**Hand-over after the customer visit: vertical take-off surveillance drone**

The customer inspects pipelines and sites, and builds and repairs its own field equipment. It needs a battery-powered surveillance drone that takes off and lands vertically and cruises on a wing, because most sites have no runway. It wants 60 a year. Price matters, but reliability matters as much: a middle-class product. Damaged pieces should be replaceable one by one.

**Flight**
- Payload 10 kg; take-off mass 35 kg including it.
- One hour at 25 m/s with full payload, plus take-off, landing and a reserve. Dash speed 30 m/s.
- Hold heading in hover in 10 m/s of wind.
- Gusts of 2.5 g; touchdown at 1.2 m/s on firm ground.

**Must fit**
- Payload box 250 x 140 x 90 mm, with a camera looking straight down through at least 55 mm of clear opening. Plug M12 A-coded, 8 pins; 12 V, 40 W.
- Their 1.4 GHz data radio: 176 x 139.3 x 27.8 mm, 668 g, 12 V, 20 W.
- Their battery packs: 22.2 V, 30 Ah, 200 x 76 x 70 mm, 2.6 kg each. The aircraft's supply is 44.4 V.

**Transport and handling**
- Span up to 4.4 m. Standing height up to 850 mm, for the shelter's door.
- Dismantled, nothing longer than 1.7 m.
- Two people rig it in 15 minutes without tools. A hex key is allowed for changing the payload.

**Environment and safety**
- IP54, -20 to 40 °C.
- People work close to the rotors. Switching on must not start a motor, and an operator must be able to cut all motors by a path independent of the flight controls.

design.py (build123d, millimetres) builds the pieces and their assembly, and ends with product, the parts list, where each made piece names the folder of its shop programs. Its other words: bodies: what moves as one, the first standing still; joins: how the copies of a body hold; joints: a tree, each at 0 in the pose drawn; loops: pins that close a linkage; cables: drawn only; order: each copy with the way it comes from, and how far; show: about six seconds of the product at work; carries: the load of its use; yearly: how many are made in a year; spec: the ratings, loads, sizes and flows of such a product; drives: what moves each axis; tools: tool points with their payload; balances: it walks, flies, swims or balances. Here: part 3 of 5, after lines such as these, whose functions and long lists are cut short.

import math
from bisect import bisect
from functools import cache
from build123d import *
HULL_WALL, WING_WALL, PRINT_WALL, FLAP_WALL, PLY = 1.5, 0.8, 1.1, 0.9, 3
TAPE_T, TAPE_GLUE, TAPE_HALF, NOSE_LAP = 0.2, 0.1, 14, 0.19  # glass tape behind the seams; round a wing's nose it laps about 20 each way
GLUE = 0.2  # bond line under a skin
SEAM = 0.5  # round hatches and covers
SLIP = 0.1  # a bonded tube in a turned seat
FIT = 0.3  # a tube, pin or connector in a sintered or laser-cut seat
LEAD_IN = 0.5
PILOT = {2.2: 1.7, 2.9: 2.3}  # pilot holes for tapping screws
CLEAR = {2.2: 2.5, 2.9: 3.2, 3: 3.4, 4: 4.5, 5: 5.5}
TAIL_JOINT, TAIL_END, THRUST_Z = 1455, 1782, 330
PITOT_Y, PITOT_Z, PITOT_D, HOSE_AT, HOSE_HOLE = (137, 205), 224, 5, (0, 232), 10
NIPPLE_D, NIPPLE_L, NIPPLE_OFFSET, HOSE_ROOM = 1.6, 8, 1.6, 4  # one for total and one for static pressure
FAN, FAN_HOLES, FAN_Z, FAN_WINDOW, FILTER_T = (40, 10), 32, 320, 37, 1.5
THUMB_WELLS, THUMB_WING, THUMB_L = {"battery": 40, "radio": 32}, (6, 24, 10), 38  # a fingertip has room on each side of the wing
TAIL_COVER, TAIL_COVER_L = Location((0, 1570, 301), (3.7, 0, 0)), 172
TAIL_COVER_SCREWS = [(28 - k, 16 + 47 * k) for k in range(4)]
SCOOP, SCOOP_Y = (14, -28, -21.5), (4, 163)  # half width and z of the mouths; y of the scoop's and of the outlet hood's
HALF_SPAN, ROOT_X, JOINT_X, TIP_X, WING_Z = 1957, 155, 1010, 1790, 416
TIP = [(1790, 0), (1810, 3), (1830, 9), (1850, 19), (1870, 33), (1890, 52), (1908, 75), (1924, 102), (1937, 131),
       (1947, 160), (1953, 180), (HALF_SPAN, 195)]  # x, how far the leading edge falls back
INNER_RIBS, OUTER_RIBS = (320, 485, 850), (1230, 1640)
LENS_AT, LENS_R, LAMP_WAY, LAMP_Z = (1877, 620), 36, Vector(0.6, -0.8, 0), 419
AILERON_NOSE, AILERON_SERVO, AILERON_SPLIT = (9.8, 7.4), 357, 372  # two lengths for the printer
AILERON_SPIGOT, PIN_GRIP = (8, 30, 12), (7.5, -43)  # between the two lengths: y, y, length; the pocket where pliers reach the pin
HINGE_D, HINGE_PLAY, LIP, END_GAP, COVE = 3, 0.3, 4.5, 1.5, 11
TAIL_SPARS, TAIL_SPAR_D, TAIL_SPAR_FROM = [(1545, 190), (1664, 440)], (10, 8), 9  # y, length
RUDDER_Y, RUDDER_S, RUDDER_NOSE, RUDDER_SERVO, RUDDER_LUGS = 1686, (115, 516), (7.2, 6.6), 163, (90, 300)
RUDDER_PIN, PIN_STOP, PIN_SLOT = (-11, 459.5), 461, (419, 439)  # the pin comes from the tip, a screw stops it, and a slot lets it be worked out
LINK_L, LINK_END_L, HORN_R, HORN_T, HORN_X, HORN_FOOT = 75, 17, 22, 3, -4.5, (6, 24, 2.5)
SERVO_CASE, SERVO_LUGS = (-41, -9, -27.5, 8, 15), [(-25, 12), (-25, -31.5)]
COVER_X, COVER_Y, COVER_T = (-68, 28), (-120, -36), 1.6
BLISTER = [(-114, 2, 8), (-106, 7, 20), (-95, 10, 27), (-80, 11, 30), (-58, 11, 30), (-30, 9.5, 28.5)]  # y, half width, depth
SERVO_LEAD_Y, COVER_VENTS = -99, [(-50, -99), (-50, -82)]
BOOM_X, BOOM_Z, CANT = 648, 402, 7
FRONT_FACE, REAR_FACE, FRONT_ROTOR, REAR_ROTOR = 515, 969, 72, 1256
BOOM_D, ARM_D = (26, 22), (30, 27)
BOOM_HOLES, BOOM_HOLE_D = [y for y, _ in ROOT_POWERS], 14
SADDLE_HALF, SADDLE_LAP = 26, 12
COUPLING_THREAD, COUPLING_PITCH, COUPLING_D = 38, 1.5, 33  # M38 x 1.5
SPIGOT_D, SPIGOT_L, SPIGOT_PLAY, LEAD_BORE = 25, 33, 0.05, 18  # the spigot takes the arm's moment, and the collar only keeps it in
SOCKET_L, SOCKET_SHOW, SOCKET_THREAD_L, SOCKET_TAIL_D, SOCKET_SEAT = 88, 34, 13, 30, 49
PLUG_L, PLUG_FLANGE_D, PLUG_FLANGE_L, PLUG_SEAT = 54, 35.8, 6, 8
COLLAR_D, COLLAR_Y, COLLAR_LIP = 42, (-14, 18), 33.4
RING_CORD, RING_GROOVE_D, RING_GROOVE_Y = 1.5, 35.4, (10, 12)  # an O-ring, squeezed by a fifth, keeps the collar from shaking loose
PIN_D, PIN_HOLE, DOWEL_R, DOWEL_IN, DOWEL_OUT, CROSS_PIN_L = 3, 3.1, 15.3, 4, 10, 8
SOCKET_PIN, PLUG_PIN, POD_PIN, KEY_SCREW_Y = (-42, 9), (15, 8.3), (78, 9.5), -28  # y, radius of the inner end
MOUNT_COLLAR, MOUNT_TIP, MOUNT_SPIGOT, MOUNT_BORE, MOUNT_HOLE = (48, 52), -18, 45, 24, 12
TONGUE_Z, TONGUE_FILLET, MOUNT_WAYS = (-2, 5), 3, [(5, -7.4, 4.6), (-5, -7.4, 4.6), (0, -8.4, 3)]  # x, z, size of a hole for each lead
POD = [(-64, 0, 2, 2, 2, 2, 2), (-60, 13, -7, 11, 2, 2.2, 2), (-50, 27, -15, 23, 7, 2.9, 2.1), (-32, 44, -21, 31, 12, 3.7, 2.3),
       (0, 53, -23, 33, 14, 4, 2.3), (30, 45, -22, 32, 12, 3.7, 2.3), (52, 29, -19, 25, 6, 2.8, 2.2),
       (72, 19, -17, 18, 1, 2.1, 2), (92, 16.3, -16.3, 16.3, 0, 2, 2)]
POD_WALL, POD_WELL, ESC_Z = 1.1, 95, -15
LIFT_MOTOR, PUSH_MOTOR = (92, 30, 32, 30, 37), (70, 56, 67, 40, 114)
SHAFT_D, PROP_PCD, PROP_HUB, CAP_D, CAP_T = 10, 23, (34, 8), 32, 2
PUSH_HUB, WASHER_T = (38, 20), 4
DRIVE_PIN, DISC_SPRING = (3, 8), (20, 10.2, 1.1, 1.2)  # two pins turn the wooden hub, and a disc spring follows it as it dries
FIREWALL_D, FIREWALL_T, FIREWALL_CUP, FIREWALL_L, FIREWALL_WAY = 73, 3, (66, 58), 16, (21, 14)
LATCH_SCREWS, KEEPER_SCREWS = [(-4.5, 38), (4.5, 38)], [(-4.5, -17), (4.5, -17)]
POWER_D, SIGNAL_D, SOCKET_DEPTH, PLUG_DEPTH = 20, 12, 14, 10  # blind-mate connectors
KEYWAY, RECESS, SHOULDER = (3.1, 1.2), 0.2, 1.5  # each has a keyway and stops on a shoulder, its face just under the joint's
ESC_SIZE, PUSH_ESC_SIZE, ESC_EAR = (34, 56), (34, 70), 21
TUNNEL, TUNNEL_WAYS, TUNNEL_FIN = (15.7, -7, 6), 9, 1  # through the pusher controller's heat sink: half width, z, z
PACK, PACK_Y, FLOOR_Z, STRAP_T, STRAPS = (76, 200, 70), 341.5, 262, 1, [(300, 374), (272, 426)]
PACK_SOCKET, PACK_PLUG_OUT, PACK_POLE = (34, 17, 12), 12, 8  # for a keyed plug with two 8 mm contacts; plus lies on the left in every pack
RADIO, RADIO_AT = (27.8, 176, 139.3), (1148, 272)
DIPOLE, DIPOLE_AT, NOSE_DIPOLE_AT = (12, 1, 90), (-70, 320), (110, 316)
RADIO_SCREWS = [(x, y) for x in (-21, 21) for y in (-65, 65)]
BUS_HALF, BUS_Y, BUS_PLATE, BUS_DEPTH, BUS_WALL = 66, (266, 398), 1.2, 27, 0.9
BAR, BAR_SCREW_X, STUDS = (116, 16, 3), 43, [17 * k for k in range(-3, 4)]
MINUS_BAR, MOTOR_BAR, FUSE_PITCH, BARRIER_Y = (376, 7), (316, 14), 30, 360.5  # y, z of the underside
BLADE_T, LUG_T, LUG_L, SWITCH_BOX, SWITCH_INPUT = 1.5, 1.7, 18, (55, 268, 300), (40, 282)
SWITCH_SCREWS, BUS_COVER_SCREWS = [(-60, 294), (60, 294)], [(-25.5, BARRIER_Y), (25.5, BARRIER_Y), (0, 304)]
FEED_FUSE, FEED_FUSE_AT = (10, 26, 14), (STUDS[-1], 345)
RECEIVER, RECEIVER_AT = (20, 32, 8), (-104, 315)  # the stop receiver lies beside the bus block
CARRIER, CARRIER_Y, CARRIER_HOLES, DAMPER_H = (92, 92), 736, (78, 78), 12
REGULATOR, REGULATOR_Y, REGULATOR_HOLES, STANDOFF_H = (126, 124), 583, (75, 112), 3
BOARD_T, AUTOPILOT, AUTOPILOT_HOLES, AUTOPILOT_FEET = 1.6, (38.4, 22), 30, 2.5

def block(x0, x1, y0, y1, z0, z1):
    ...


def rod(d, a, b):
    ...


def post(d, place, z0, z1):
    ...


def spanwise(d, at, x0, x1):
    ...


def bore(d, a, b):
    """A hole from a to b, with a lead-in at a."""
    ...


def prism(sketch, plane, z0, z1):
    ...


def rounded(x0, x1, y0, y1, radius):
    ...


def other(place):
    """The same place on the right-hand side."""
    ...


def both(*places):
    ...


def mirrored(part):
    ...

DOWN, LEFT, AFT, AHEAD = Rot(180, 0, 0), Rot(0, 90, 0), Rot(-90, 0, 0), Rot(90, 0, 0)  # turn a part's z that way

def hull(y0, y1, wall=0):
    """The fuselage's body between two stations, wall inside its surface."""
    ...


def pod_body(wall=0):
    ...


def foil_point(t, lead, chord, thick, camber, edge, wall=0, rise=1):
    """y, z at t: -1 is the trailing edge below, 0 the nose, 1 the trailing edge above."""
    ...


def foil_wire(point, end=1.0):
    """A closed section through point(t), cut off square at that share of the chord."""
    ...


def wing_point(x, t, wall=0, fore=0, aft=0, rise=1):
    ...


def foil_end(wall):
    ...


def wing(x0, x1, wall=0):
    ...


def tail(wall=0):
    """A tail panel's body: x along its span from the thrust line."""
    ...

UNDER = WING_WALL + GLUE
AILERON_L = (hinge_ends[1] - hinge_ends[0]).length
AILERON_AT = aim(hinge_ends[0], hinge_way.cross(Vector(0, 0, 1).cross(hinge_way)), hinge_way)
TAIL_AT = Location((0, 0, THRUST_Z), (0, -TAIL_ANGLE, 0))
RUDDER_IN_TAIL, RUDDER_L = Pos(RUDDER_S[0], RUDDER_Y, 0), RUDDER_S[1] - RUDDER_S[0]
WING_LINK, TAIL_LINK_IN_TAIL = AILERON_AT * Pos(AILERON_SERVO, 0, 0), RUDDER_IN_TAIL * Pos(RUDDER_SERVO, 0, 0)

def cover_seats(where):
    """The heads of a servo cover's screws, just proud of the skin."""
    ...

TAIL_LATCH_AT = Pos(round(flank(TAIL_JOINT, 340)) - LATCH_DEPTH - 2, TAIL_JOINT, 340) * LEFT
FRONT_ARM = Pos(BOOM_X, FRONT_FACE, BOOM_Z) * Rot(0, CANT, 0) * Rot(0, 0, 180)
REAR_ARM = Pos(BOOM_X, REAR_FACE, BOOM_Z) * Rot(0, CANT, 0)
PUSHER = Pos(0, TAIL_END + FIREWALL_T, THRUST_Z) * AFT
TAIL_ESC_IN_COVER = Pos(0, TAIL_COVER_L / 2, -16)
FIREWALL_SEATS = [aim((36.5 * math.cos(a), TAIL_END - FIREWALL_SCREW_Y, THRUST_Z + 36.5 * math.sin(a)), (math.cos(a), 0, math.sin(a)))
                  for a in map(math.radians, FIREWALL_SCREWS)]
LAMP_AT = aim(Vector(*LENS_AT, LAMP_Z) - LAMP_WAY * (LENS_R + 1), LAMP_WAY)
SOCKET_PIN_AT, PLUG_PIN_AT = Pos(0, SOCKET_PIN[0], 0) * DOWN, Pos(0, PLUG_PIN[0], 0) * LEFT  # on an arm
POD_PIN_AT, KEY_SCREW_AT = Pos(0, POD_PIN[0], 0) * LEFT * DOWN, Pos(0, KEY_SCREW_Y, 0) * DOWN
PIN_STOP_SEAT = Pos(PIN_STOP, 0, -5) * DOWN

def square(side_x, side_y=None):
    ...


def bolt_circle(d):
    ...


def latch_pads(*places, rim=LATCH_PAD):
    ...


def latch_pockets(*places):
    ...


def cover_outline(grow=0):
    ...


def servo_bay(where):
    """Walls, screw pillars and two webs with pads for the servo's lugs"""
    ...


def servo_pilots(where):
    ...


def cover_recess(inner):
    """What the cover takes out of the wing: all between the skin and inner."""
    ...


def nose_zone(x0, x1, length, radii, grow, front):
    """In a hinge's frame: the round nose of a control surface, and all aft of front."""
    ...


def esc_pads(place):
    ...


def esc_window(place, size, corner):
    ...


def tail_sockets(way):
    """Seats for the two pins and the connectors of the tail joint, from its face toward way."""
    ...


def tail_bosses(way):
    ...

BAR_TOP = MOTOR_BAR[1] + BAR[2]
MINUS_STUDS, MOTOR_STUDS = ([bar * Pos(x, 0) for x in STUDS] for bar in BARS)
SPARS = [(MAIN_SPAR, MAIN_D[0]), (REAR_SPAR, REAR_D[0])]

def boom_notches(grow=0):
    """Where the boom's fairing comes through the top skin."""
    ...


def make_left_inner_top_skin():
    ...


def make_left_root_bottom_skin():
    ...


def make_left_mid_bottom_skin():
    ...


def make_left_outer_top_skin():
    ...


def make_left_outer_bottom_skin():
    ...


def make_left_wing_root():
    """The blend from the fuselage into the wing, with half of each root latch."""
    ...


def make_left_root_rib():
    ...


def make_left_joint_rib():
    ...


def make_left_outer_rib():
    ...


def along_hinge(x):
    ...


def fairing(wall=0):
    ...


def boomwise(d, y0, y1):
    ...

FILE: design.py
@cache
def make_left_boom_saddle():
    """The boom's faired centre piece; it ties the boom tube to both spars."""
    x0, x1 = BOOM_X - SADDLE_HALF, BOOM_X + SADDLE_HALF
    with BuildPart() as flush:
        add([block(x0, x1, 500, 1000, 380, WING_Z - 0.2), *prism(boom_notches(), Plane.XY, 400, 460)])
        add(wing(x0 - 5, x1 + 5), mode=Mode.INTERSECT)
    with BuildPart() as room:
        add(wing(x0 - SADDLE_LAP - 2, x1 + SADDLE_LAP + 2, UNDER + 1))
        add([fairing(0.3)] + [spanwise(d + 4, at, x0, x1) for at, d in SPARS], mode=Mode.SUBTRACT)
        add([block(BOOM_X - 1, BOOM_X + 1, a, b, 400, 480) for a, b in ((500, 585), (640, 689), (775, 1000))], mode=Mode.SUBTRACT)
    with BuildPart() as hollow:  # between the seats of the sockets and those under the spars
        add([block(x0, x1, a, b, 380, 440) for a, b in ((FRONT_FACE + SOCKET_L, 650), (680, 790), (810, REAR_FACE - SOCKET_L))])
        add(fairing(1.3), mode=Mode.INTERSECT)
    with BuildPart() as saddle:
        add(wing(x0 - SADDLE_LAP, x1 + SADDLE_LAP, UNDER))
        add(flush.part)
        add(fairing())
        add(room.part, mode=Mode.SUBTRACT)
        add([spanwise(d + FIT, at, x0 - 20, x1 + 20) for at, d in SPARS], mode=Mode.SUBTRACT)
        add([boomwise(BOOM_D[0] + FIT, 500, 1000), boomwise(SOCKET_TAIL_D + FIT, 500, FRONT_FACE + SOCKET_L + 0.5),
             boomwise(SOCKET_TAIL_D + FIT, REAR_FACE - SOCKET_L - 0.5, 1000)], mode=Mode.SUBTRACT)
        add([hollow.part] + [post(PIN_D + FIT, arm * SOCKET_PIN_AT, 0, 25) for arm in (FRONT_ARM, REAR_ARM)], mode=Mode.SUBTRACT)
        add(block(BOOM_X - 9, BOOM_X + 9, BOOM_HOLES[0] - 9, BOOM_HOLES[1] + 9, BOOM_Z, BOOM_Z + 25), mode=Mode.SUBTRACT)
    return saddle.part


def wing_at_servo(wall):
    return WING_LINK.inverse() * wing(1320, 1480, wall)


@cache
def make_left_servo_frame():
    with BuildPart() as frame:
        add(servo_bay("wing"))
        add(wing_at_servo(UNDER), mode=Mode.INTERSECT)
        add(cover_recess(wing_at_servo(COVER_T)), mode=Mode.SUBTRACT)
        add(servo_pilots("wing"), mode=Mode.SUBTRACT)
    return frame.part


def servo_cover(where, outer, inner):
    """A flush plate with a blister over the servo's arm."""
    seats = cover_seats(where)

    def hood(wall):
        sections = [Plane((-1, y, 0), x_dir=(1, 0, 0), z_dir=(0, 1, 0)) * rounded(wall - half, half - wall, -5, depth - wall, (half - wall) * 0.7).wire()
                    for y, half, depth in (BLISTER[1:] if wall else BLISTER)]
        return Solid.make_loft(sections)
    with BuildPart() as cover:
        add(outer)
        add([hood(0)] + [post(5, seat, -2, 0) for seat in seats])
        add(prism(cover_outline(), Plane.XY, -40, -2), mode=Mode.INTERSECT)
        add(inner, mode=Mode.SUBTRACT)
        add(hood(PRINT_WALL), mode=Mode.SUBTRACT)
        add([post(CLEAR[2.2], seat, -4, 1) for seat in seats], mode=Mode.SUBTRACT)
        if where == "wing":
            with BuildSketch():
                with Locations(*COVER_VENTS):
                    SlotOverall(12, 4, rotation=90)
            extrude(amount=-40, mode=Mode.SUBTRACT)
    return cover.part


@cache
def make_left_wing_servo_cover():
    return servo_cover("wing", wing_at_servo(0), wing_at_servo(COVER_T))


def tip_body(wall=0):
    rows = TIP[:7] if wall else TIP
    return Solid.make_loft([foil_wire(lambda t: wing_point(x, t, wall, -back), foil_end(wall)) for x, back in rows])


def lens_zone(grow=0):
    return post(2 * (LENS_R + grow), Pos(*LENS_AT), 380, 460)


@cache
def make_left_wing_tip():
    """A separate cap"""
    with BuildPart() as room:
        add(tip_body(PRINT_WALL))
        add(block(TIP_X - 1, TIP_X + 3, 500, 900, 380, 460), mode=Mode.SUBTRACT)
        add(wing(TIP_X - SADDLE_LAP - 1, TIP_X + 4, UNDER + 1.4))
        add([lens_zone(1.5), post(14, LAMP_AT, -5, 5), AILERON_AT * block(0, AILERON_L + END_GAP + 1.5, -COVE - 2, 120, -40, 40),
             AILERON_AT * block(0, AILERON_L + 20, -4, 4, -40, 40)], mode=Mode.SUBTRACT)
    with BuildPart() as tip:
        add(tip_body())
        add(wing(TIP_X - SADDLE_LAP, TIP_X + 1, UNDER))
        add(room.part, mode=Mode.SUBTRACT)
        add(AILERON_AT * nose_zone(AILERON_L - 80, AILERON_L + END_GAP, AILERON_L, AILERON_NOSE, 1, -LIP), mode=Mode.SUBTRACT)
        add(AILERON_AT * bore(HINGE_D + FIT, (AILERON_L + END_GAP, 0, 0), (AILERON_L + 17, 0, 0)), mode=Mode.SUBTRACT)
        add([lens_zone(), post(10 + FIT, LAMP_AT, -2, 5), post(5, LAMP_AT, -8, 0)], mode=Mode.SUBTRACT)
    return tip.part


@cache
def make_left_tip_lens():
    with BuildPart() as lens:
        add(tip_body())
        add(lens_zone(-SLIP), mode=Mode.INTERSECT)
        add(post(11, LAMP_AT, -2, 7), mode=Mode.SUBTRACT)
    return lens.part


def control_surface(outer, inner, x0, x1, length, radii, lugs, horn):
    """A hollow flap with a round nose, in its hinge's frame; lugs and horn: places along the hinge."""
    with BuildPart() as room:
        add(nose_zone(x0 + 2, x1 - 2, length, radii, -FLAP_WALL, 1.5))
        add(inner, mode=Mode.INTERSECT)
        add([block(x - 6, x + 6, -20, 8, -20, 20) for x in lugs], mode=Mode.SUBTRACT)
        add([block(x + HORN_X - 4, x + HORN_X + 4, -20, HORN_FOOT[1] + 3, -20, 20) for x in horn], mode=Mode.SUBTRACT)
    with BuildPart() as flap:
        add(nose_zone(x0, x1, length, radii, 0, 0))
        add(outer, mode=Mode.INTERSECT)
        add(room.part, mode=Mode.SUBTRACT)
        add([block(x - 3, x + 3, -20, 6, -20, 20) for x in lugs], mode=Mode.SUBTRACT)
        add([block(x + HORN_X - HORN_T / 2 - SLIP, x + HORN_X + HORN_T / 2 + SLIP, HORN_FOOT[0] - SLIP, HORN_FOOT[1] + SLIP, -20, HORN_FOOT[2]) for x in horn], mode=Mode.SUBTRACT)
        add(rod(HINGE_D + HINGE_PLAY, (x0 - 1, 0, 0), (x1 + 1, 0, 0)), mode=Mode.SUBTRACT)
        add([bore(HINGE_D + HINGE_PLAY, (x + way * 3, 0, 0), (x + way * 5, 0, 0)) for x in lugs for way in (1, -1)], mode=Mode.SUBTRACT)
        add([rod(5, (x - 3, 12, -1), (x + 3, 12, -1)) for x in (x0, x1)], mode=Mode.SUBTRACT)  # lets the powder out
    return flap.part


def aileron(x0, x1):
    outer, inner = (AILERON_AT.inverse() * wing(1040, 1850, wall) for wall in (0, FLAP_WALL))
    lugs = [s for s in map(along_hinge, OUTER_RIBS) if x0 < s < x1]
    return control_surface(outer, inner, x0, x1, AILERON_L, AILERON_NOSE, lugs, [AILERON_SERVO] if x0 < AILERON_SERVO < x1 else [])


def aileron_spigot(grow=0):
    """Lines up the two lengths and drives the outer one"""
    y0, y1, length = AILERON_SPIGOT
    zone = block(AILERON_SPLIT - 1, AILERON_SPLIT + length + grow, y0 - grow, y1 + grow, -20, 20)
    return zone & AILERON_AT.inverse() * wing(1400, 1480, FLAP_WALL + 0.2 - grow)


@cache
def make_left_inner_aileron():
    with BuildPart() as flap:
        add([aileron(0, AILERON_SPLIT), aileron_spigot()])
        add(rod(5, (AILERON_SPLIT - 3, 12, -1), (AILERON_SPLIT + 20, 12, -1)), mode=Mode.SUBTRACT)
    return flap.part


@cache
def make_left_outer_aileron():
    with BuildPart() as flap:
        add(aileron(AILERON_SPLIT, AILERON_L))
        add(aileron_spigot(FIT / 2), mode=Mode.SUBTRACT)
    return flap.part


def make_horn():
    y0, y1, top = HORN_FOOT
    with BuildPart() as horn:
        with BuildSketch(Plane.YZ):
            Polygon((y0, top), (y0, -12), (-3, -HORN_R + 3), (2.5, -HORN_R - 3.5), (y1, -9), (y1, top), align=None)
            with Locations((0, -HORN_R)):
                Circle(4.5)
                Circle(1.5, mode=Mode.SUBTRACT)
        extrude(amount=HORN_T / 2, both=True)
    return horn.part


# ================================================================ tail
TAIL_LEAD_Y = RUDDER_Y + SERVO_LEAD_Y


def tail_spar(d, y, s0, s1):
    return rod(d, (s0, y, 0), (s1, y, 0))

@cache
def make_left_tail_panel():
    cone = TAIL_AT.inverse() * hull(TAIL_JOINT - 20, TAIL_END, -GLUE)
    with BuildPart() as room:
        add(tail(PRINT_WALL))
        add(RUDDER_IN_TAIL * block(-END_GAP - 2, RUDDER_L + END_GAP + 2, -COVE + 1, 120, -40, 40), mode=Mode.SUBTRACT)
        add(TAIL_LINK_IN_TAIL * servo_bay("tail"), mode=Mode.SUBTRACT)
        for y, length in TAIL_SPARS:
            end = TAIL_SPAR_FROM + length
            add([block(20, 100, y - 7, y + 7, -20, 20), block(end - 16, end + 3, y - 7, y + 7, -20, 20)], mode=Mode.SUBTRACT)
        add([block(380, 381.2, 1580, 1700, -20, 20), RUDDER_IN_TAIL * block(-130, RUDDER_L + 130, -4, 4, -20, 20)], mode=Mode.SUBTRACT)
    with BuildPart() as panel:
        add(tail())
        add(room.part, mode=Mode.SUBTRACT)
        add(cone, mode=Mode.SUBTRACT)
        add(RUDDER_IN_TAIL * nose_zone(-END_GAP, RUDDER_L + END_GAP, RUDDER_L, RUDDER_NOSE, 1, -LIP), mode=Mode.SUBTRACT)
        add([RUDDER_IN_TAIL * s for x in RUDDER_LUGS for s in prism(rounded(-COVE + 1.5, 4, -4, 4, 3.9), Plane.YZ, x - 2, x + 2)])
        add(RUDDER_IN_TAIL * rod(HINGE_D + FIT, (RUDDER_PIN[0] - 0.5, 0, 0), (RUDDER_L + 130, 0, 0)), mode=Mode.SUBTRACT)
        add(RUDDER_IN_TAIL * rod(4.5, (RUDDER_L, 12, 0), (RUDDER_L + 10, 12, 0)), mode=Mode.SUBTRACT)  # lets the powder out
        stop = RUDDER_IN_TAIL * PIN_STOP_SEAT
        add([*prism(rounded(*PIN_SLOT, -2.5, 2.5, 2), Plane(RUDDER_IN_TAIL), -20, 2), post(PILOT[2.2], stop, -10.2, 1), post(5, stop, 0, 5)], mode=Mode.SUBTRACT)
        add([tail_spar(TAIL_SPAR_D[0] + FIT, y, 0, TAIL_SPAR_FROM + length + 0.5) for y, length in TAIL_SPARS], mode=Mode.SUBTRACT)
        add(TAIL_LINK_IN_TAIL * cover_recess(TAIL_LINK_IN_TAIL.inverse() * tail(COVER_T)), mode=Mode.SUBTRACT)
        add([TAIL_LINK_IN_TAIL * hole for hole in servo_pilots("tail")], mode=Mode.SUBTRACT)
    return panel.part


@cache
def make_left_ruddervator():
    outer, inner = (RUDDER_IN_TAIL.inverse() * tail(wall) for wall in (0, FLAP_WALL))
    return control_surface(outer, inner, 0, RUDDER_L, RUDDER_L, RUDDER_NOSE, RUDDER_LUGS, [RUDDER_SERVO])


@cache
def make_left_tail_servo_cover():
    return servo_cover("tail", *(TAIL_LINK_IN_TAIL.inverse() * tail(wall) for wall in (0, COVER_T)))


def tail_cover_zone(grow=0, top=0):
    return prism(rounded(-grow, TAIL_COVER_L + grow, -60, top, 6 + grow), Plane.YZ, -70, 70)[0]


TAIL_COVER_SEATS = both(*[Pos(x, y, -4) * DOWN for x, y in TAIL_COVER_SCREWS])


def make_tail_cone():
    sides = (TAIL_AT, other(TAIL_AT) * Rot(0, 180, 0))
    with BuildPart() as room:
        add(hull(TAIL_JOINT + 2.5, TAIL_END - FIREWALL_L - 4, HULL_WALL))
        add(tail_bosses(1) + latch_pads(*both(TAIL_LATCH_AT)), mode=Mode.SUBTRACT)
        add([side * tail_spar(TAIL_SPAR_D[0] + 5, y, 0, 90) for side in sides for y, _ in TAIL_SPARS], mode=Mode.SUBTRACT)
        add([rod(17, (0, y - 9, THRUST_Z), (0, y + 9, THRUST_Z)) for y, _ in TAIL_SPARS], mode=Mode.SUBTRACT)
        add([TAIL_COVER * tail_cover_zone(2.5, 2.5)] + [post(8, TAIL_COVER * seat, -12, 0) for seat in TAIL_COVER_SEATS], mode=Mode.SUBTRACT)
    with BuildPart() as cone:
        add(hull(TAIL_JOINT, TAIL_END))
        add(room.part, mode=Mode.SUBTRACT)
        add(bore(FIREWALL_CUP[0] + 2 * SLIP, (0, TAIL_END, THRUST_Z), (0, TAIL_END - FIREWALL_L - 6, THRUST_Z)), mode=Mode.SUBTRACT)
        add(tail_sockets(1) + latch_pockets(*both(TAIL_LATCH_AT)), mode=Mode.SUBTRACT)
        add([side * tail_spar(TAIL_SPAR_D[0] + FIT, y, TAIL_SPAR_FROM, 90) for side in sides for y, _ in TAIL_SPARS], mode=Mode.SUBTRACT)
        add([side * tail_spar(8, TAIL_LEAD_Y, 30, 90) for side in sides], mode=Mode.SUBTRACT)
        add([TAIL_COVER * tail_cover_zone(SEAM), *prism(rounded(-20, 20, 10, TAIL_COVER_L - 10, 6), Plane(TAIL_COVER), -1, 4)], mode=Mode.SUBTRACT)
        add([post(PILOT[2.2], TAIL_COVER * seat, -11, 0) for seat in TAIL_COVER_SEATS], mode=Mode.SUBTRACT)
        add([post(CLEAR[3], seat, -6, 1) for seat in FIREWALL_SEATS] + [post(6.4, seat, 0, 5) for seat in FIREWALL_SEATS], mode=Mode.SUBTRACT)
    return cone.part


def air_duct(mouth_y, wall=0):
    """From a mouth under the tail cover to the near end of the controller's tunnel."""
    _, middle, level = TAIL_ESC_IN_COVER.position
    way = math.copysign(1, mouth_y - middle)
    ends = [(mouth_y + way * (0 if wall else SLIP), *SCOOP), (middle + way * PUSH_ESC_SIZE[1] / 2, TUNNEL[0], level + TUNNEL[1], level + TUNNEL[2])]
    return Solid.make_loft([Plane.XZ.offset(-y) * rounded(-half - wall, half + wall, z0 - wall, z1 + wall + (2 if wall and y == mouth_y else 0), radius + wall).wire()
                            for (y, half, z0, z1), radius in zip(ends, (3, 0.5))], ruled=True)


def make_tail_cover():
    """Carries the pusher's controller: a scoop drives air through its heat sink, and a hood lets it out aft; silicone seals the controller in its window"""
    outer, inner = (TAIL_COVER.inverse() * hull(TAIL_COVER.position.Y - 15, TAIL_END - 20, wall) for wall in (0, HULL_WALL))
    with BuildPart() as room:
        add(inner)
        add(block(-70, 70, 3, TAIL_COVER_L - 3, -40, 1), mode=Mode.INTERSECT)
        add([post(8, seat, -6, 30) for seat in TAIL_COVER_SEATS] + esc_pads(TAIL_ESC_IN_COVER), mode=Mode.SUBTRACT)
        add([block(-70, 70, y0, y0 + 6, -8, 2) for y0 in (2, TAIL_COVER_L - 8)], mode=Mode.SUBTRACT)
    with BuildPart() as cover:
        add(outer)
        add(tail_cover_zone(), mode=Mode.INTERSECT)
        add(room.part, mode=Mode.SUBTRACT)
        add([air_duct(y, PRINT_WALL) for y in SCOOP_Y])
        add([air_duct(y) for y in SCOOP_Y] + esc_window(TAIL_ESC_IN_COVER, PUSH_ESC_SIZE, 1), mode=Mode.SUBTRACT)
        add([post(CLEAR[2.2], seat, -6, 1) for seat in TAIL_COVER_SEATS] + [post(5.4, seat, 0, 30) for seat in TAIL_COVER_SEATS], mode=Mode.SUBTRACT)
    return cover.part


# ================================================================ the right-hand side
def make_right_inner_top_skin():
    return mirrored(make_left_inner_top_skin())


def make_right_root_bottom_skin():
    return mirrored(make_left_root_bottom_skin())


def make_right_mid_bottom_skin():
    return mirrored(make_left_mid_bottom_skin())


def make_right_outer_top_skin():
    return mirrored(make_left_outer_top_skin())


def make_right_outer_bottom_skin():
    return mirrored(make_left_outer_bottom_skin())


def make_right_wing_root():
    return mirrored(make_left_wing_root())


def make_right_root_rib():
    return mirrored(make_left_root_rib())


def make_right_joint_rib():
    return mirrored(make_left_joint_rib())


def make_right_outer_rib():
    return mirrored(make_left_outer_rib())


def make_right_boom_saddle():
    return mirrored(make_left_boom_saddle())


def make_right_servo_frame():
    return mirrored(make_left_servo_frame())


def make_right_wing_servo_cover():
    return mirrored(make_left_wing_servo_cover())


def make_right_wing_tip():
    return mirrored(make_left_wing_tip())


def make_right_tip_lens():
    return mirrored(make_left_tip_lens())


def make_right_inner_aileron():
    return mirrored(make_left_inner_aileron())


def make_right_outer_aileron():
    return mirrored(make_left_outer_aileron())


def make_right_tail_panel():
    return mirrored(make_left_tail_panel())


def make_right_ruddervator():
    return mirrored(make_left_ruddervator())


def make_right_tail_servo_cover():
    return mirrored(make_left_tail_servo_cover())


# ================================================================ turned pieces
def turned(profile, axis=Axis.Y):
    """A profile of (radius, place along the axis), revolved."""
    with BuildPart() as part:
        with BuildSketch(Plane.XY if axis == Axis.Y else Plane.XZ):
            Polygon(*profile, align=None)
        revolve(axis=axis)
    return part.part


C = LEAD_IN
RELIEF_D, RELIEF_L = COUPLING_THREAD + 0.3, 4
CONNECTOR_BORE = POWER_D + SLIP
SOCKET_OUTSIDE = [(COUPLING_THREAD / 2 - 1.2, 0), (COUPLING_THREAD / 2, -1.2), (COUPLING_THREAD / 2, -SOCKET_THREAD_L), (COUPLING_D / 2, -SOCKET_THREAD_L),
                  (COUPLING_D / 2, -SOCKET_SHOW), (SOCKET_TAIL_D / 2, -SOCKET_SHOW), (SOCKET_TAIL_D / 2, C - SOCKET_L), (SOCKET_TAIL_D / 2 - C, -SOCKET_L)]
SOCKET_INSIDE = [((BOOM_D[0] + SLIP) / 2 + C, -SOCKET_L), ((BOOM_D[0] + SLIP) / 2, C - SOCKET_L), ((BOOM_D[0] + SLIP) / 2, -SOCKET_SEAT), (LEAD_BORE / 2, -SOCKET_SEAT),
                 (LEAD_BORE / 2, -SPIGOT_L - SOCKET_DEPTH), (CONNECTOR_BORE / 2, -SPIGOT_L - SOCKET_DEPTH), (CONNECTOR_BORE / 2, -SPIGOT_L - 0.5),
                 (SPIGOT_D / 2, -SPIGOT_L - 0.5), (SPIGOT_D / 2, -0.7), (SPIGOT_D / 2 + 0.7, 0)]
SPIGOT_R = (SPIGOT_D - SPIGOT_PLAY) / 2
PLUG_OUTSIDE = [(SPIGOT_R - C, -SPIGOT_L), (SPIGOT_R, C - SPIGOT_L), (SPIGOT_R, -C), (SPIGOT_R + C, 0), (PLUG_FLANGE_D / 2, 0), (PLUG_FLANGE_D / 2, PLUG_FLANGE_L),
                (COUPLING_D / 2, PLUG_FLANGE_L), (COUPLING_D / 2, PLUG_L - 0.3), (COUPLING_D / 2 - 0.3, PLUG_L)]
PLUG_INSIDE = [((ARM_D[0] + SLIP) / 2 + 0.3, PLUG_L), ((ARM_D[0] + SLIP) / 2, PLUG_L - 0.3), ((ARM_D[0] + SLIP) / 2, PLUG_SEAT), (LEAD_BORE / 2, PLUG_SEAT),
               (LEAD_BORE / 2, PLUG_DEPTH - SPIGOT_L), (CONNECTOR_BORE / 2, PLUG_DEPTH - SPIGOT_L), (CONNECTOR_BORE / 2, C - SPIGOT_L), (CONNECTOR_BORE / 2 + C, -SPIGOT_L)]
COLLAR_OUTSIDE = [(COLLAR_D / 2 - C, COLLAR_Y[0]), (COLLAR_D / 2, COLLAR_Y[0] + C), (COLLAR_D / 2, COLLAR_Y[1] - 8), (COLLAR_D / 2 - 2.5, COLLAR_Y[1])]
RING_GROOVE = [(COLLAR_LIP / 2, RING_GROOVE_Y[1]), *[(RING_GROOVE_D / 2, y) for y in RING_GROOVE_Y[::-1]], (COLLAR_LIP / 2, RING_GROOVE_Y[0])]
COLLAR_INSIDE = [(COLLAR_LIP / 2 + C, COLLAR_Y[1]), (COLLAR_LIP / 2, COLLAR_Y[1] - C), *RING_GROOVE, (COLLAR_LIP / 2, PLUG_FLANGE_L), (RELIEF_D / 2, PLUG_FLANGE_L),
                 (RELIEF_D / 2, PLUG_FLANGE_L - RELIEF_L), (COUPLING_THREAD / 2, PLUG_FLANGE_L - RELIEF_L), (COUPLING_THREAD / 2, COLLAR_Y[0])]
MOUNT_END, MOUNT_R = MOUNT_COLLAR[1] + MOUNT_SPIGOT, (ARM_D[1] - SLIP) / 2
MOUNT_OUTSIDE = [(MOUNT_R - C, MOUNT_END), (MOUNT_R, MOUNT_END - C), (MOUNT_R, MOUNT_COLLAR[1]), (ARM_D[0] / 2 - SLIP, MOUNT_COLLAR[1]), (ARM_D[0] / 2 - SLIP, MOUNT_TIP)]
MOUNT_INSIDE = [(0, MOUNT_TIP), (0, MOUNT_COLLAR[1] + 3), (MOUNT_BORE / 2, MOUNT_COLLAR[1] + 3), (MOUNT_BORE / 2, MOUNT_END - C), (MOUNT_BORE / 2 + C, MOUNT_END)]
FIREWALL_OUTSIDE = [(FIREWALL_CUP[0] / 2 - C, -FIREWALL_T - FIREWALL_L), (FIREWALL_CUP[0] / 2, C - FIREWALL_T - FIREWALL_L), (FIREWALL_CUP[0] / 2, -FIREWALL_T),
                    (FIREWALL_D / 2, -FIREWALL_T), (FIREWALL_D / 2, -C), (FIREWALL_D / 2 - C, 0)]
FIREWALL_INSIDE = [(7, 0), (7, -4), (FIREWALL_CUP[1] / 2, -4), (FIREWALL_CUP[1] / 2, -FIREWALL_T - FIREWALL_L)]


def make_boom_socket():
    with BuildPart() as socket:
        add(turned(SOCKET_OUTSIDE + SOCKET_INSIDE))
        add([rod(PIN_HOLE, (0, 1, DOWEL_R), (0, -DOWEL_OUT - 0.5, DOWEL_R)), post(PIN_HOLE, SOCKET_PIN_AT, 0, 20)], mode=Mode.SUBTRACT)
    return socket.part


def make_arm_plug():
    with BuildPart() as plug:
        add(turned(PLUG_OUTSIDE + PLUG_INSIDE))
        add([rod(PIN_HOLE, (0, -1, DOWEL_R), (0, DOWEL_IN + 0.5, DOWEL_R)), post(PIN_HOLE, PLUG_PIN_AT, 0, 20), post(3, KEY_SCREW_AT, 0, 20)], mode=Mode.SUBTRACT)
    return plug.part


def make_lock_collar():
    return turned(COLLAR_OUTSIDE + COLLAR_INSIDE)


def make_motor_mount():
    """A spigot in the arm and a tongue under the motor"""
    with BuildPart() as mount:
        add(turned(MOUNT_OUTSIDE + MOUNT_INSIDE))
        with BuildSketch(Plane.YZ):
            add([rounded(MOUNT_TIP - 10, MOUNT_COLLAR[0], *z, TONGUE_FILLET) for z in ((TONGUE_Z[1], 25), (-25, TONGUE_Z[0]))])
        extrude(amount=20, both=True, mode=Mode.SUBTRACT)
        add([post(CLEAR[4], Pos(x, y), -5, 10) for x, y in bolt_circle(LIFT_MOTOR[3])] + [post(MOUNT_HOLE, Pos(), -5, 10)], mode=Mode.SUBTRACT)
        add([rod(d, (x, MOUNT_COLLAR[0] - 1, z), (x, MOUNT_END, z)) for x, z, d in MOUNT_WAYS] + [post(PIN_HOLE, POD_PIN_AT, 0, 20)], mode=Mode.SUBTRACT)
    return mount.part


def make_firewall():
    """A cup in the tail cone; the pusher's motor is screwed to its floor."""
    with BuildPart() as cup:
        add(turned(FIREWALL_OUTSIDE + FIREWALL_INSIDE, Axis.Z))
        add([post(CLEAR[4], Pos(x, y), -5, 1) for x, y in bolt_circle(PUSH_MOTOR[3])], mode=Mode.SUBTRACT)
        add(post(FIREWALL_WAY[1], Pos(0, -FIREWALL_WAY[0]), -5, 1), mode=Mode.SUBTRACT)
        add([post(3, PUSHER.inverse() * seat, -9, 0) for seat in FIREWALL_SEATS], mode=Mode.SUBTRACT)
    return cup.part


def make_propeller_cap():
    with BuildPart() as cap:
        with BuildSketch():
            Circle(CAP_D / 2)
            Circle(4, mode=Mode.SUBTRACT)
            with Locations(*bolt_circle(PROP_PCD)):
                Circle(CLEAR[3] / 2, mode=Mode.SUBTRACT)
        extrude(amount=CAP_T)
    return cap.part


WASHER_OUTSIDE = [(PUSH_HUB[0] / 2 - 1, 0), (PUSH_HUB[0] / 2 - 1, WASHER_T - 2), (PUSH_HUB[0] / 2 - 5, WASHER_T)]
WASHER_BORE = SHAFT_D + 0.2


def make_propeller_washer():
    return turned(WASHER_OUTSIDE + [(WASHER_BORE / 2, WASHER_T), (WASHER_BORE / 2, 0)], Axis.Z)


def make_motor_pod():
    esc = Pos(0, -2, ESC_Z)
    with BuildPart() as room:
        add(pod_body(POD_WALL))
        add(esc_pads(esc) + [block(-40, 40, 55, 100, -40, 40)], mode=Mode.SUBTRACT)
    with BuildPart() as pod:
        add(pod_body())
        add(room.part, mode=Mode.SUBTRACT)
        add([post(POD_WELL, Pos(), TONGUE_Z[1] - 0.5, 50), bore(ARM_D[0] + FIT, (0, POD[-1][0], 0), (0, 45, 0))], mode=Mode.SUBTRACT)
        add(esc_window(esc, ESC_SIZE, 4) + [post(PIN_D + FIT, POD_PIN_AT, 0, 25)], mode=Mode.SUBTRACT)
    return pod.part


def make_boom_tube():
    with BuildPart() as tube:
        with BuildSketch(Plane.XZ.offset(-FRONT_FACE - SOCKET_SEAT)):
            Circle(BOOM_D[0] / 2)
            Circle(BOOM_D[1] / 2, mode=Mode.SUBTRACT)
        extrude(amount=FRONT_FACE + 2 * SOCKET_SEAT + 0.4 - REAR_FACE)
        add([post(BOOM_HOLE_D, Pos(0, y), 0, 20) for y in BOOM_HOLES], mode=Mode.SUBTRACT)
    return tube.part


# ================================================================ bought parts
def machine_screw(d, length, button):
    """ISO 7380 if button, else ISO 4762."""
    head, high, key = {(2.5, 0): (4.5, 2.5, 2), (3, 0): (5.5, 3, 2.5), (4, 0): (7, 4, 3), (3, 1): (5.7, 1.65, 2), (4, 1): (7.6, 2.2, 2.5), (5, 1): (9.5, 2.75, 3)}[d, button]
    crown = [(head / 2, 0.15 * high), (0.42 * head, 0.55 * high), (0.24 * head, high)] if button else [(head / 2, 0.9 * high), (0.45 * head, high)]
    with BuildPart() as screw:
        add(turned([(0, -length), (0.38 * d, -length), (d / 2, 0.12 * d - length), (d / 2, 0), (head / 2, 0), *crown, (0, high)], Axis.Z))
        with BuildSketch(Plane.XY.offset(high)):
            RegularPolygon(key / 2, 6, major_radius=False)
        extrude(amount=-0.55 * high, mode=Mode.SUBTRACT)
    return screw.part


def tapping_screw(d, length):
    head, high = 1.9 * d, 0.83 * d
    with BuildPart() as screw:
        add(turned([(0, -length), (0.1 * d, -length), (d / 2, 0.8 * d - length), (d / 2, 0), (head / 2, 0), (head / 2, 0.58 * high), (head / 3, high), (0, high)], Axis.Z))
        with BuildSketch(Plane.XY.offset(high)):
            Rectangle(d, d / 4)
            Rectangle(d / 4, d)
        extrude(amount=-high / 2, mode=Mode.SUBTRACT)
    return screw.part


def sleeve(outer, inner, z0, z1, edge=0):
    """A tube along z: carbon tubes, inserts, bearings."""
    ends = [(outer / 2 - edge, z0), (outer / 2, z0 + edge), (outer / 2, z1 - edge), (outer / 2 - edge, z1)] if edge else [(outer / 2, z0), (outer / 2, z1)]
    return turned([(inner / 2, z0), *ends, (inner / 2, z1)], Axis.Z)


def tube(sizes, length):
    return sleeve(*sizes, 0, length, 0.3)


def arm_tube(reach):
    length = reach - PLUG_SEAT - MOUNT_COLLAR[1]
    with BuildPart() as arm:
        add(tube(ARM_D, length))
        add([rod(PIN_HOLE, (0, 0, y - PLUG_SEAT), (20, 0, y - PLUG_SEAT)) for y in (PLUG_PIN[0], reach - POD_PIN[0])], mode=Mode.SUBTRACT)
    return arm.part


def make_key_screw():
    return turned([(0, -3), (1.15, -3), (1.5, -2.64), (1.5, 0), (0.8, 0), (0.8, -1.2), (0, -1.2)], Axis.Z)


def make_disc_spring():
    """Squeezed by three quarters of its cone."""
    outer, inner, thick, high = DISC_SPRING
    return turned([(outer / 2, 0), (outer / 2, thick), (inner / 2, high), (inner / 2, high - thick)], Axis.Z)


def hexagon_nut(d, flats, high, overall=None):
    """With an overall height it has a nylon insert."""
    with BuildPart() as nut:
        with BuildSketch():
            RegularPolygon(flats / 2, 6, major_radius=False)
        extrude(amount=high)
        if overall:
            add(turned([(0, high), (0.47 * flats, high), (0.4 * flats, overall), (0, overall)], Axis.Z))
        Hole(d / 2)
    return nut.part


def make_collar_ring():
    with BuildPart() as ring:
        Torus((COUPLING_D + RING_CORD) / 2, RING_CORD / 2)
    return ring.part


HEXAGON_STANDOFF_M = 3  # thread, major diameter
HEXAGON_STANDOFF_L = STANDOFF_H  # length
HEXAGON_STANDOFF_AF = 5.5  # width across flats
HEXAGON_STANDOFF_DEPTH = STANDOFF_H / 2  # thread depth from each end; half of L where it runs right through


def make_standoff():
    up = (Align.CENTER, Align.CENTER, Align.MIN)
    with BuildPart() as standoff:
        Cylinder(0.59 * HEXAGON_STANDOFF_AF, HEXAGON_STANDOFF_L, align=up)
        chamfer(standoff.edges().filter_by(GeomType.CIRCLE), 0.08 * HEXAGON_STANDOFF_AF)  # turned ends, which cut the hexagon's corners
        with BuildSketch():
            RegularPolygon(HEXAGON_STANDOFF_AF / 2, 6, major_radius=False, rotation=30)
        extrude(amount=HEXAGON_STANDOFF_L, mode=Mode.INTERSECT)
        with Locations((0, 0, 0), (0, 0, HEXAGON_STANDOFF_L - HEXAGON_STANDOFF_DEPTH)):
            Cylinder(HEXAGON_STANDOFF_M / 2, HEXAGON_STANDOFF_DEPTH, align=up, mode=Mode.SUBTRACT)  # threads, at their major diameter
    return standoff.part


def make_damper():
    with BuildPart() as damper:
        add(turned([(0, 0), (4.5, 0), (4.5, 2), (3.6, DAMPER_H / 2), (4.5, DAMPER_H - 2), (4.5, DAMPER_H), (0, DAMPER_H)], Axis.Z))
        add([post(3, Pos(), z, z + 5) for z in (0, DAMPER_H - 5)], mode=Mode.SUBTRACT)
    return damper.part


def make_thumb_screw():
    """It spins freely until its sealing washer seats, which then keeps it tight."""
    thick, length, high = THUMB_WING
    with BuildPart() as screw:
        add(prism(rounded(-length / 2, length / 2, 0, high, 2), Plane.YZ, -thick / 2, thick / 2))
        add([post(12, Pos(), 0, 1.5), post(4, Pos(), -THUMB_L, 0)])
        with BuildSketch(Plane.XY.offset(high)):
            RegularPolygon(1.5, 6, major_radius=False, rotation=30)
        extrude(amount=-3, mode=Mode.SUBTRACT)
    return screw.part


def make_latch_base():
    with BuildPart() as base:
        add([*prism(rounded(-7.5, 7.5, 33, 42, 2), Plane.XY, 0, 0.8), block(-3.9, 3.9, 6, 34, 0, 0.8)])
        add([s for x in (-3.9, 3.1) for s in prism(rounded(8, 14, 0, 7.6, 1.5), Plane.YZ, x, x + 0.8)] + [spanwise(2, (11, 5), -5.4, 5.4)])
        add([post(CLEAR[2.2], Pos(x, y), -1, 2) for x, y in LATCH_SCREWS], mode=Mode.SUBTRACT)
    return base.part


def make_latch_lever():
    """With its bail, whose pivot lies past centre."""
    with BuildPart() as lever:
        with BuildSketch(Plane.YZ):
            Polygon((7.5, 2.5), (18, 1.8), (27, 7.4), (32, 8.6), (32, 9.4), (26, 8.8), (7.5, 8.8), align=None)
            with Locations((11, 5)):
                Circle(1.05, mode=Mode.SUBTRACT)
        extrude(amount=4.9, both=True)
        add(block(-4.1, 4.1, 0, 26, 0, 8), mode=Mode.SUBTRACT)
        with BuildSketch(Plane.XY.offset(2.7)):
            add(rounded(-7.5, 7.5, -8.8, 17, 2.8))
            add(rounded(-5.8, 5.8, -7, 15.2, 1.2), mode=Mode.SUBTRACT)
        extrude(amount=1.8)
    return lever.part


def make_latch_keeper():
    with BuildPart() as keeper:
        add(prism(rounded(-7.5, 7.5, -21, -5, 2), Plane.XY, 0, 0.8))
        with BuildSketch(Plane.YZ):
            Polygon((-5, 0.8), (-5, 4.8), (-6.2, 6), (-8.2, 6), (-8.2, 4.7), (-7, 4.7), (-7, 0.8), align=None)
        extrude(amount=3.75, both=True)
        add([post(CLEAR[2.2], Pos(x, y), -1, 2) for x, y in KEEPER_SCREWS], mode=Mode.SUBTRACT)
    return keeper.part


def connector_pins(d, play=0):
    pins = [(-4.5, 0, 5), (4.5, 0, 5), (0, -6, 2.4)] if d == POWER_D else [(0, 0.4, 6), (0, -4.1, 1.6)]
    return [post(size + play, Pos(x, y), -7 - 10 * play, 1) for x, y, size in pins]


def keyway(d):
    return block(-KEYWAY[0] / 2, KEYWAY[0] / 2, d / 2 - KEYWAY[1], d, -SOCKET_DEPTH, PLUG_DEPTH)


def connector_socket(d):
    with BuildPart() as socket:
        add(post(d, Pos(), -SOCKET_DEPTH, -RECESS))
        add(connector_pins(d, SLIP) + [keyway(d)], mode=Mode.SUBTRACT)
    return socket.part


def connector_plug(d):
    with BuildPart() as plug:
        add([post(d, Pos(), RECESS, PLUG_DEPTH)] + connector_pins(d))
        add(keyway(d), mode=Mode.SUBTRACT)
    return plug.part


def make_payload_socket():
    """M12 A, 8 pins: the payload's own cord screws into it before the module goes on."""
    return turned([(0, -19), (3.4, -19), (3.4, -15), (8, -15), (8, 0), (10, 0), (10, 3.6), (9.6, 4), (6, 4), (6, -5), (4.2, -5), (4.2, 3.5), (0, 3.5)], Axis.Z)


def make_service_socket():
    """M8, 4 pins: the autopilot's USB, reached from the payload bay"""
    return turned([(0, -12), (2.5, -12), (2.5, -9), (4, -9), (4, 0), (5.5, 0), (5.5, 2.6), (5.1, 3), (3.5, 3), (3.5, -4), (2.5, -4), (2.5, 2.5), (0, 2.5)], Axis.Z)


def make_fan_frame():
    side, depth = FAN
    with BuildPart() as frame:
        with BuildSketch():
            RectangleRounded(side, side, 3.4)
            Circle(18.7, mode=Mode.SUBTRACT)
            with Locations(*square(FAN_HOLES)):
                Circle(1.75, mode=Mode.SUBTRACT)
        extrude(amount=depth)
        with BuildSketch():
            Circle(10.5)
            with PolarLocations(14.6, 3, -90):
                Rectangle(9.4, 3.8)
        extrude(amount=2)
    return frame.part


def make_fan_rotor():
    with BuildPart() as rotor:
        add(post(21, Pos(), 2.4, FAN[1] - 0.5))
        add([Rot(0, 0, 360 * k / 7) * Pos(0, 0, 6) * Rot(40, 0, 0) * block(9, 17.6, -4.5, 4.5, -0.4, 0.4) for k in range(7)])
    return rotor.part


def make_fan_filter():
    with BuildPart() as mesh:
        with BuildSketch():
            RectangleRounded(FAN[0], FAN[0], 3.4)
            with Locations(*square(FAN_HOLES)):
                Circle(1.75, mode=Mode.SUBTRACT)
            with GridLocations(4.4, 4.4, 6, 6):
                Rectangle(3.8, 3.8, mode=Mode.SUBTRACT)
        extrude(amount=FILTER_T)
    return mesh.part


def motor_base(size):
    d, top, _, bolts, _ = size
    with BuildPart() as base:
        add(turned([(11, 0), (d / 2 - 2, 0), (d / 2 - 2, 2.5), (bolts / 2 + 4.5, 2.5), (bolts / 2 + 4.5, 7.5), (13, 7.5), (13, top - 7.5), (11, top - 7.5),
                    (11, top - 13.5), (9.5, top - 13.5), (9.5, 7), (11, 7)], Axis.Z))
        add([post(4, Pos(x, y), 0, 7.5) for x, y in bolt_circle(bolts)], mode=Mode.SUBTRACT)
        if size == LIFT_MOTOR:
            with PolarLocations(31, 6):
                Hole(8)
    return base.part


def motor_stator(size):
    """Laminations with 24 wound teeth"""
    d, top, *_ = size
    with BuildPart() as stator:
        with BuildSketch(Plane.XY.offset(8)):
            Circle(d / 2 - 4.5)
            with PolarLocations(d / 2 - 4, 24):
                Rectangle(d / 3, 1.8, mode=Mode.SUBTRACT)
            Circle(13, mode=Mode.SUBTRACT)
        extrude(amount=top - 15.5)
    return stator.part


def motor_bell(size):
    """With its magnets, shaft and propeller seat."""
    d, top, seat, _, end = size
    edge = 1 if size == LIFT_MOTOR else 6
    with BuildPart() as bell:
        add(turned([(0, 0.5), (SHAFT_D / 2, 0.5), (SHAFT_D / 2, top - 7.5), (6.5, top - 7.5), (6.5, top - 6), (16, top - 6), (16, top - 2.5), (d / 2 - 4 - edge, top - 2.5),
                    (d / 2 - 4, top - 2.5 - edge), (d / 2 - 4, 4), (d / 2, 4), (d / 2, top - edge), (d / 2 - edge, top), (16, top), (16, seat),
                    (SHAFT_D / 2, seat), (SHAFT_D / 2, end - 1), (SHAFT_D / 2 - 1, end), (0, end)], Axis.Z))
        with BuildSketch(Plane.XY.offset(top + 1)):
            Circle(d / 2 - 4 - edge)
            Circle(18, mode=Mode.SUBTRACT)
            with PolarLocations(0, 3, angular_range=180):
                Rectangle(d, d / 8, mode=Mode.SUBTRACT)
        extrude(amount=-4, mode=Mode.SUBTRACT)
        if size == LIFT_MOTOR:
            add([post(3, Pos(x, y), seat - 7, seat) for x, y in bolt_circle(PROP_PCD)], mode=Mode.SUBTRACT)
        else:
            add([post(DRIVE_PIN[0], Pos(x, 0), seat, seat + DRIVE_PIN[1]) for x in (-PROP_PCD / 2, PROP_PCD / 2)])
    return bell.part


def propeller(rows, hub, hand):
    """Two blades; hand 1 turns anticlockwise seen from +z, and blows toward -z."""
    def section(radius, chord, pitch, thick):
        def point(t):
            p = foil_point(t, -0.33 * chord, chord, thick / chord, 0.03, 0.25).rotate(Axis.Z, -pitch)
            return Vector(radius, -hand * p.X, p.Y + hub[1] / 2)
        return foil_wire(point)
    blade = Solid.make_loft([section(*row) for row in rows])
    with BuildPart() as prop:
        add([post(hub[0], Pos(), 0, hub[1]), blade, blade.rotate(Axis.Z, 180)])
        add([post(hub[0] + 4, Pos(), -9, 0), post(hub[0] + 4, Pos(), hub[1], hub[1] + 9), post(SHAFT_D + 0.05, Pos(), -1, 30)], mode=Mode.SUBTRACT)
        if hub == PROP_HUB:
            add([post(3.2, Pos(x, y), -1, 20) for x, y in bolt_circle(PROP_PCD)], mode=Mode.SUBTRACT)
        else:
            add([post(DRIVE_PIN[0] + SLIP, Pos(x, 0), hub[1] - DRIVE_PIN[1] - 1, hub[1]) for x in (-PROP_PCD / 2, PROP_PCD / 2)], mode=Mode.SUBTRACT)
    return prop.part


def controller(size, corner, top, air_ways):
    """air_ways: x, half width, z, z of each gap between its fins."""
    width, length = size
    with BuildPart() as esc:
        add(prism(rounded(-width / 2, width / 2, -length / 2, length / 2, corner), Plane.XY, -8, top))
        add(prism(rounded(-ESC_EAR - 4, ESC_EAR + 4, -4, 4, 3), Plane.XY, -1.5, 0))
        add([block(x - half, x + half, -length, length, z0, z1) for x, half, z0, z1 in air_ways], mode=Mode.SUBTRACT)
        add([post(CLEAR[2.2], Pos(x, 0), -3, 1) for x in (-ESC_EAR, ESC_EAR)], mode=Mode.SUBTRACT)
    return esc.part


def make_motor_controller():
    return controller(ESC_SIZE, 4, 8, [(x, 1.2, -9, -4) for x in range(-12, 13, 4)])


def make_pusher_controller():
    """0.02 m2 of fins in 2 l/s of ram air: 50 W at its current limit warm it by about 50 K"""
    pitch = (2 * TUNNEL[0] + TUNNEL_FIN) / TUNNEL_WAYS
    return controller(PUSH_ESC_SIZE, 0.8, 17, [(pitch * (k - TUNNEL_WAYS // 2), (pitch - TUNNEL_FIN) / 2, *TUNNEL[1:]) for k in range(TUNNEL_WAYS)])


def make_servo_case():
    x0, x1, y0, y1, thick = SERVO_CASE
    with BuildPart() as case:
        add(prism(rounded(y0, y1, -thick / 2, thick / 2, 1.5), Plane.YZ, x0, x1))
        add(prism(rounded(SERVO_LUGS[0][0] - 5, SERVO_LUGS[0][0] + 5, SERVO_LUGS[1][1] - 3, SERVO_LUGS[0][1] + 3, 2), Plane.XY, -1, 1))
        add(spanwise(11, (0, 0), x1, x1 + 1.5))
        add([spanwise(6.06, (0, 0), x1 - 6, 0)] + [post(CLEAR[2.2], Pos(x, y), -2, 2) for x, y in SERVO_LUGS], mode=Mode.SUBTRACT)
    return case.part


def make_servo_arm():
    """With the 25-tooth output shaft."""
    with BuildPart() as arm:
        with BuildSketch(Plane.YZ.offset(HORN_X - HORN_T / 2)):
            SlotCenterPoint((0, -HORN_R / 2), (0, 0), 8.4)
            with Locations((0, -HORN_R)):
                Circle(1.5, mode=Mode.SUBTRACT)
        extrude(amount=HORN_T)
        add(spanwise(6, (0, 0), SERVO_CASE[1] - 6, HORN_X))
    return arm.part


def make_link_ball():
    with BuildPart() as ball:
        Sphere(3, rotation=(0, 90, 0))
        add(spanwise(4.4, (0, 0), -3, 3))
        add(spanwise(3.06, (0, 0), -4, 4), mode=Mode.SUBTRACT)
    return ball.part


def make_link_end():
    with BuildPart() as end:
        add([spanwise(8.6, (0, 0), -2, 2), rod(3.8, (0, 3.4, 0), (0, 7, 0)), rod(5.4, (0, 6, 0), (0, LINK_END_L, 0))])
        Sphere(3.04, rotation=(0, 90, 0), mode=Mode.SUBTRACT)
        add(rod(3, (0, 8, 0), (0, LINK_END_L, 0)), mode=Mode.SUBTRACT)
    return end.part


def pack_socket(grow=0):
    """Square at plus and round at minus, so that the plug goes in one way only."""
    x, z = PACK_SOCKET[0] / 2 + grow, PACK_SOCKET[1] / 2 + grow
    return rounded(-x, x, -z, z, z - 0.5) + rounded(0, x, -z, z, 1)


def make_pack_plug():
    with BuildPart() as plug:
        add(prism(pack_socket(-SLIP), Plane.XZ, -PACK_SOCKET[2], 0) + prism(pack_socket(0.5), Plane.XZ, 0, PACK_PLUG_OUT))
    return plug.part

def make_battery():
    with BuildPart() as pack:
        Box(*PACK, align=(Align.CENTER, Align.CENTER, Align.MIN))
        fillet(pack.edges().filter_by(Axis.Y), 4)
        add(prism(pack_socket(), Plane.XZ.shift_origin((0, 0, PACK[2] / 2)), PACK[1] / 2 - PACK_SOCKET[2], PACK[1] / 2), mode=Mode.SUBTRACT)
        add(block(6 - PACK[0] / 2, PACK[0] / 2 - 6, -12.5, 12.5, PACK[2], PACK[2] + STRAP_T - SLIP))  # a webbing handle, lying flat
    return pack.part


def strap(layers):
    """Round the floor and so many layers of packs."""
    half, top = PACK[0] + 0.25, FLOOR_Z + layers * (PACK[2] + STRAP_T)
    with BuildPart() as loop:
        with BuildSketch(Plane.XZ):
            add(rounded(-half - STRAP_T, half + STRAP_T, FLOOR_Z - PLY - STRAP_T, top, 1.2))
            add(rounded(-half, half, FLOOR_Z - PLY, top - STRAP_T, 0.1), mode=Mode.SUBTRACT)
        extrude(amount=10, both=True)
    return loop.part


def make_radio():
    width, length, height = RADIO
    with BuildPart() as radio:
        add(prism(rounded(-width / 2, width / 2, -length / 2, length / 2, 3), Plane.XY, 0, height))
        add([s for y in (-65, 65) for s in prism(rounded(-26, 26, y - 5, y + 5, 3), Plane.XY, 0, 2)])
        add([block(x - 2, x + 2, y - 3, y + 3, 20, height - 20) for x in (-width / 2, width / 2) for y in range(-48, 49, 12)], mode=Mode.SUBTRACT)
        add([post(CLEAR[2.9], Pos(x, y), -1, 3) for x, y in RADIO_SCREWS], mode=Mode.SUBTRACT)
    return radio.part


def make_dipole():
    """One of the radio's antennas; the plastic skin lets it through"""
    with BuildPart() as dipole:
        Box(*DIPOLE, align=(Align.CENTER, Align.MIN, Align.CENTER))
    return dipole.part


def make_nose_dipole():
    """The other follows the skin"""
    (width, thick, length), (y, z) = DIPOLE, NOSE_DIPOLE_AT
    with BuildPart() as dipole:
        add(block(0, 130, y - width / 2, y + width / 2, z - length / 2 + 3, z + length / 2 - 3))
        add(hull(y - 30, y + 30, HULL_WALL + TAPE_GLUE), mode=Mode.INTERSECT)
        add(hull(y - 30, y + 30, HULL_WALL + thick), mode=Mode.SUBTRACT)
    return dipole.part


def make_stop_receiver():
    with BuildPart() as receiver:
        with BuildSketch():
            RectangleRounded(*RECEIVER[:2], 2)
        extrude(amount=RECEIVER[2])
    return receiver.part


def make_autopilot():
    """It stands on four feet, and the carrier's header reaches into its socket."""
    side, height = AUTOPILOT
    with BuildPart() as pilot:
        with Locations((0, 0, AUTOPILOT_FEET)):
            Box(side, side, height, align=(Align.CENTER, Align.CENTER, Align.MIN))
        chamfer(pilot.edges().filter_by(Axis.Z), 1)
        add([post(5.5, Pos(x, y), 0, AUTOPILOT_FEET) for x, y in square(AUTOPILOT_HOLES)])
        add([post(2.5, Pos(x, y), 0, 6) for x, y in square(AUTOPILOT_HOLES)] + [block(-2.5, 2.5, -10.5, 10.5, 0, AUTOPILOT_FEET + 4.5)], mode=Mode.SUBTRACT)
    return pilot.part


SWITCH_INPUTS = both(Pos(*SWITCH_INPUT, BAR_TOP))


def make_main_switch():
    """An input for each string of packs, and a tab to each end of the motor bar."""
    half, y0, y1 = SWITCH_BOX
    with BuildPart() as switch:
        add(prism(rounded(-half, half, y0, y1, 3), Plane.XY, BUS_PLATE, BAR_TOP))
        add([block(x - 5, x + 5, y1 - 6, MOTOR_BAR[0] + 7, BAR_TOP, BAR_TOP + BLADE_T) for x in (STUDS[0], STUDS[-1])])
        add(block(SWITCH_SCREWS[0][0] - 3.5, SWITCH_SCREWS[1][0] + 3.5, SWITCH_SCREWS[0][1] - 3.5, SWITCH_SCREWS[0][1] + 3, 7, 8.5))
        add([post(5, at, -7.5, 1) for at in SWITCH_INPUTS] + [post(CLEAR[5], MOTOR_STUDS[k], 0, 6) for k in (0, -1)], mode=Mode.SUBTRACT)
        add([post(CLEAR[2.2], Pos(*at), 6, 10) for at in SWITCH_SCREWS], mode=Mode.SUBTRACT)
    return switch.part


def make_fuse():
    with BuildPart() as fuse:
        add(prism(rounded(-6, 6, -5.5, FUSE_PITCH + 5.5, 2), Plane.XY, 0, BLADE_T))
        add(block(-6.5, 6.5, 8.5, FUSE_PITCH - 8.5, -2.5, 6))
        add([post(CLEAR[5], Pos(0, y), -1, 2) for y in (0, FUSE_PITCH)], mode=Mode.SUBTRACT)
    return fuse.part


def make_feed_fuse():
    """Guards one of the regulator board's two leads"""
    with BuildPart() as holder:
        with BuildSketch():
            RectangleRounded(*FEED_FUSE[:2], 2)
        extrude(amount=FEED_FUSE[2])
    return holder.part


def ring_lug(barrel):
    """Crimped; its lead leaves along x."""
    with BuildPart() as lug:
        with BuildSketch():
            SlotCenterPoint((3, 0), (0, 0), 9.5)
            Circle(5.3 / 2, mode=Mode.SUBTRACT)
        extrude(amount=LUG_T)
        add([block(7, 11, -barrel / 2 + 0.5, barrel / 2 - 0.5, 0, barrel / 2), rod(barrel, (8, 0, barrel / 2 + SLIP), (LUG_L, 0, barrel / 2 + SLIP))])
    return lug.part


def make_pitot_tube():
    """Total pressure from its tip, and static pressure from four holes into its jacket."""
    length = PITOT_Y[1] - PITOT_Y[0]
    with BuildPart() as probe:
        add(turned([(0, length), (0, length - 3), (0.7, length - 3), (0.7, 0), (PITOT_D / 2 - 1, 0), (PITOT_D / 2, 1), (PITOT_D / 2, length)], Axis.Z))
        add([post(NIPPLE_D, Pos(0, y), length, length + NIPPLE_L) for y in (-NIPPLE_OFFSET, NIPPLE_OFFSET)])
        add([block(-0.5, 0.5, 0, NIPPLE_OFFSET + 0.5, length - 5, length - 4), post(0.8, Pos(0, NIPPLE_OFFSET), length - 4.5, length + NIPPLE_L)], mode=Mode.SUBTRACT)
        add([sleeve(4.2, 2.2, 18, 22), post(0.8, Pos(0, -NIPPLE_OFFSET), 20, length + NIPPLE_L)], mode=Mode.SUBTRACT)
        add([post(0.8, Pos(0, 0, 20) * Rot(0, 0, 45 + 90 * k) * LEFT, 1.6, 3) for k in range(4)], mode=Mode.SUBTRACT)
    return probe.part
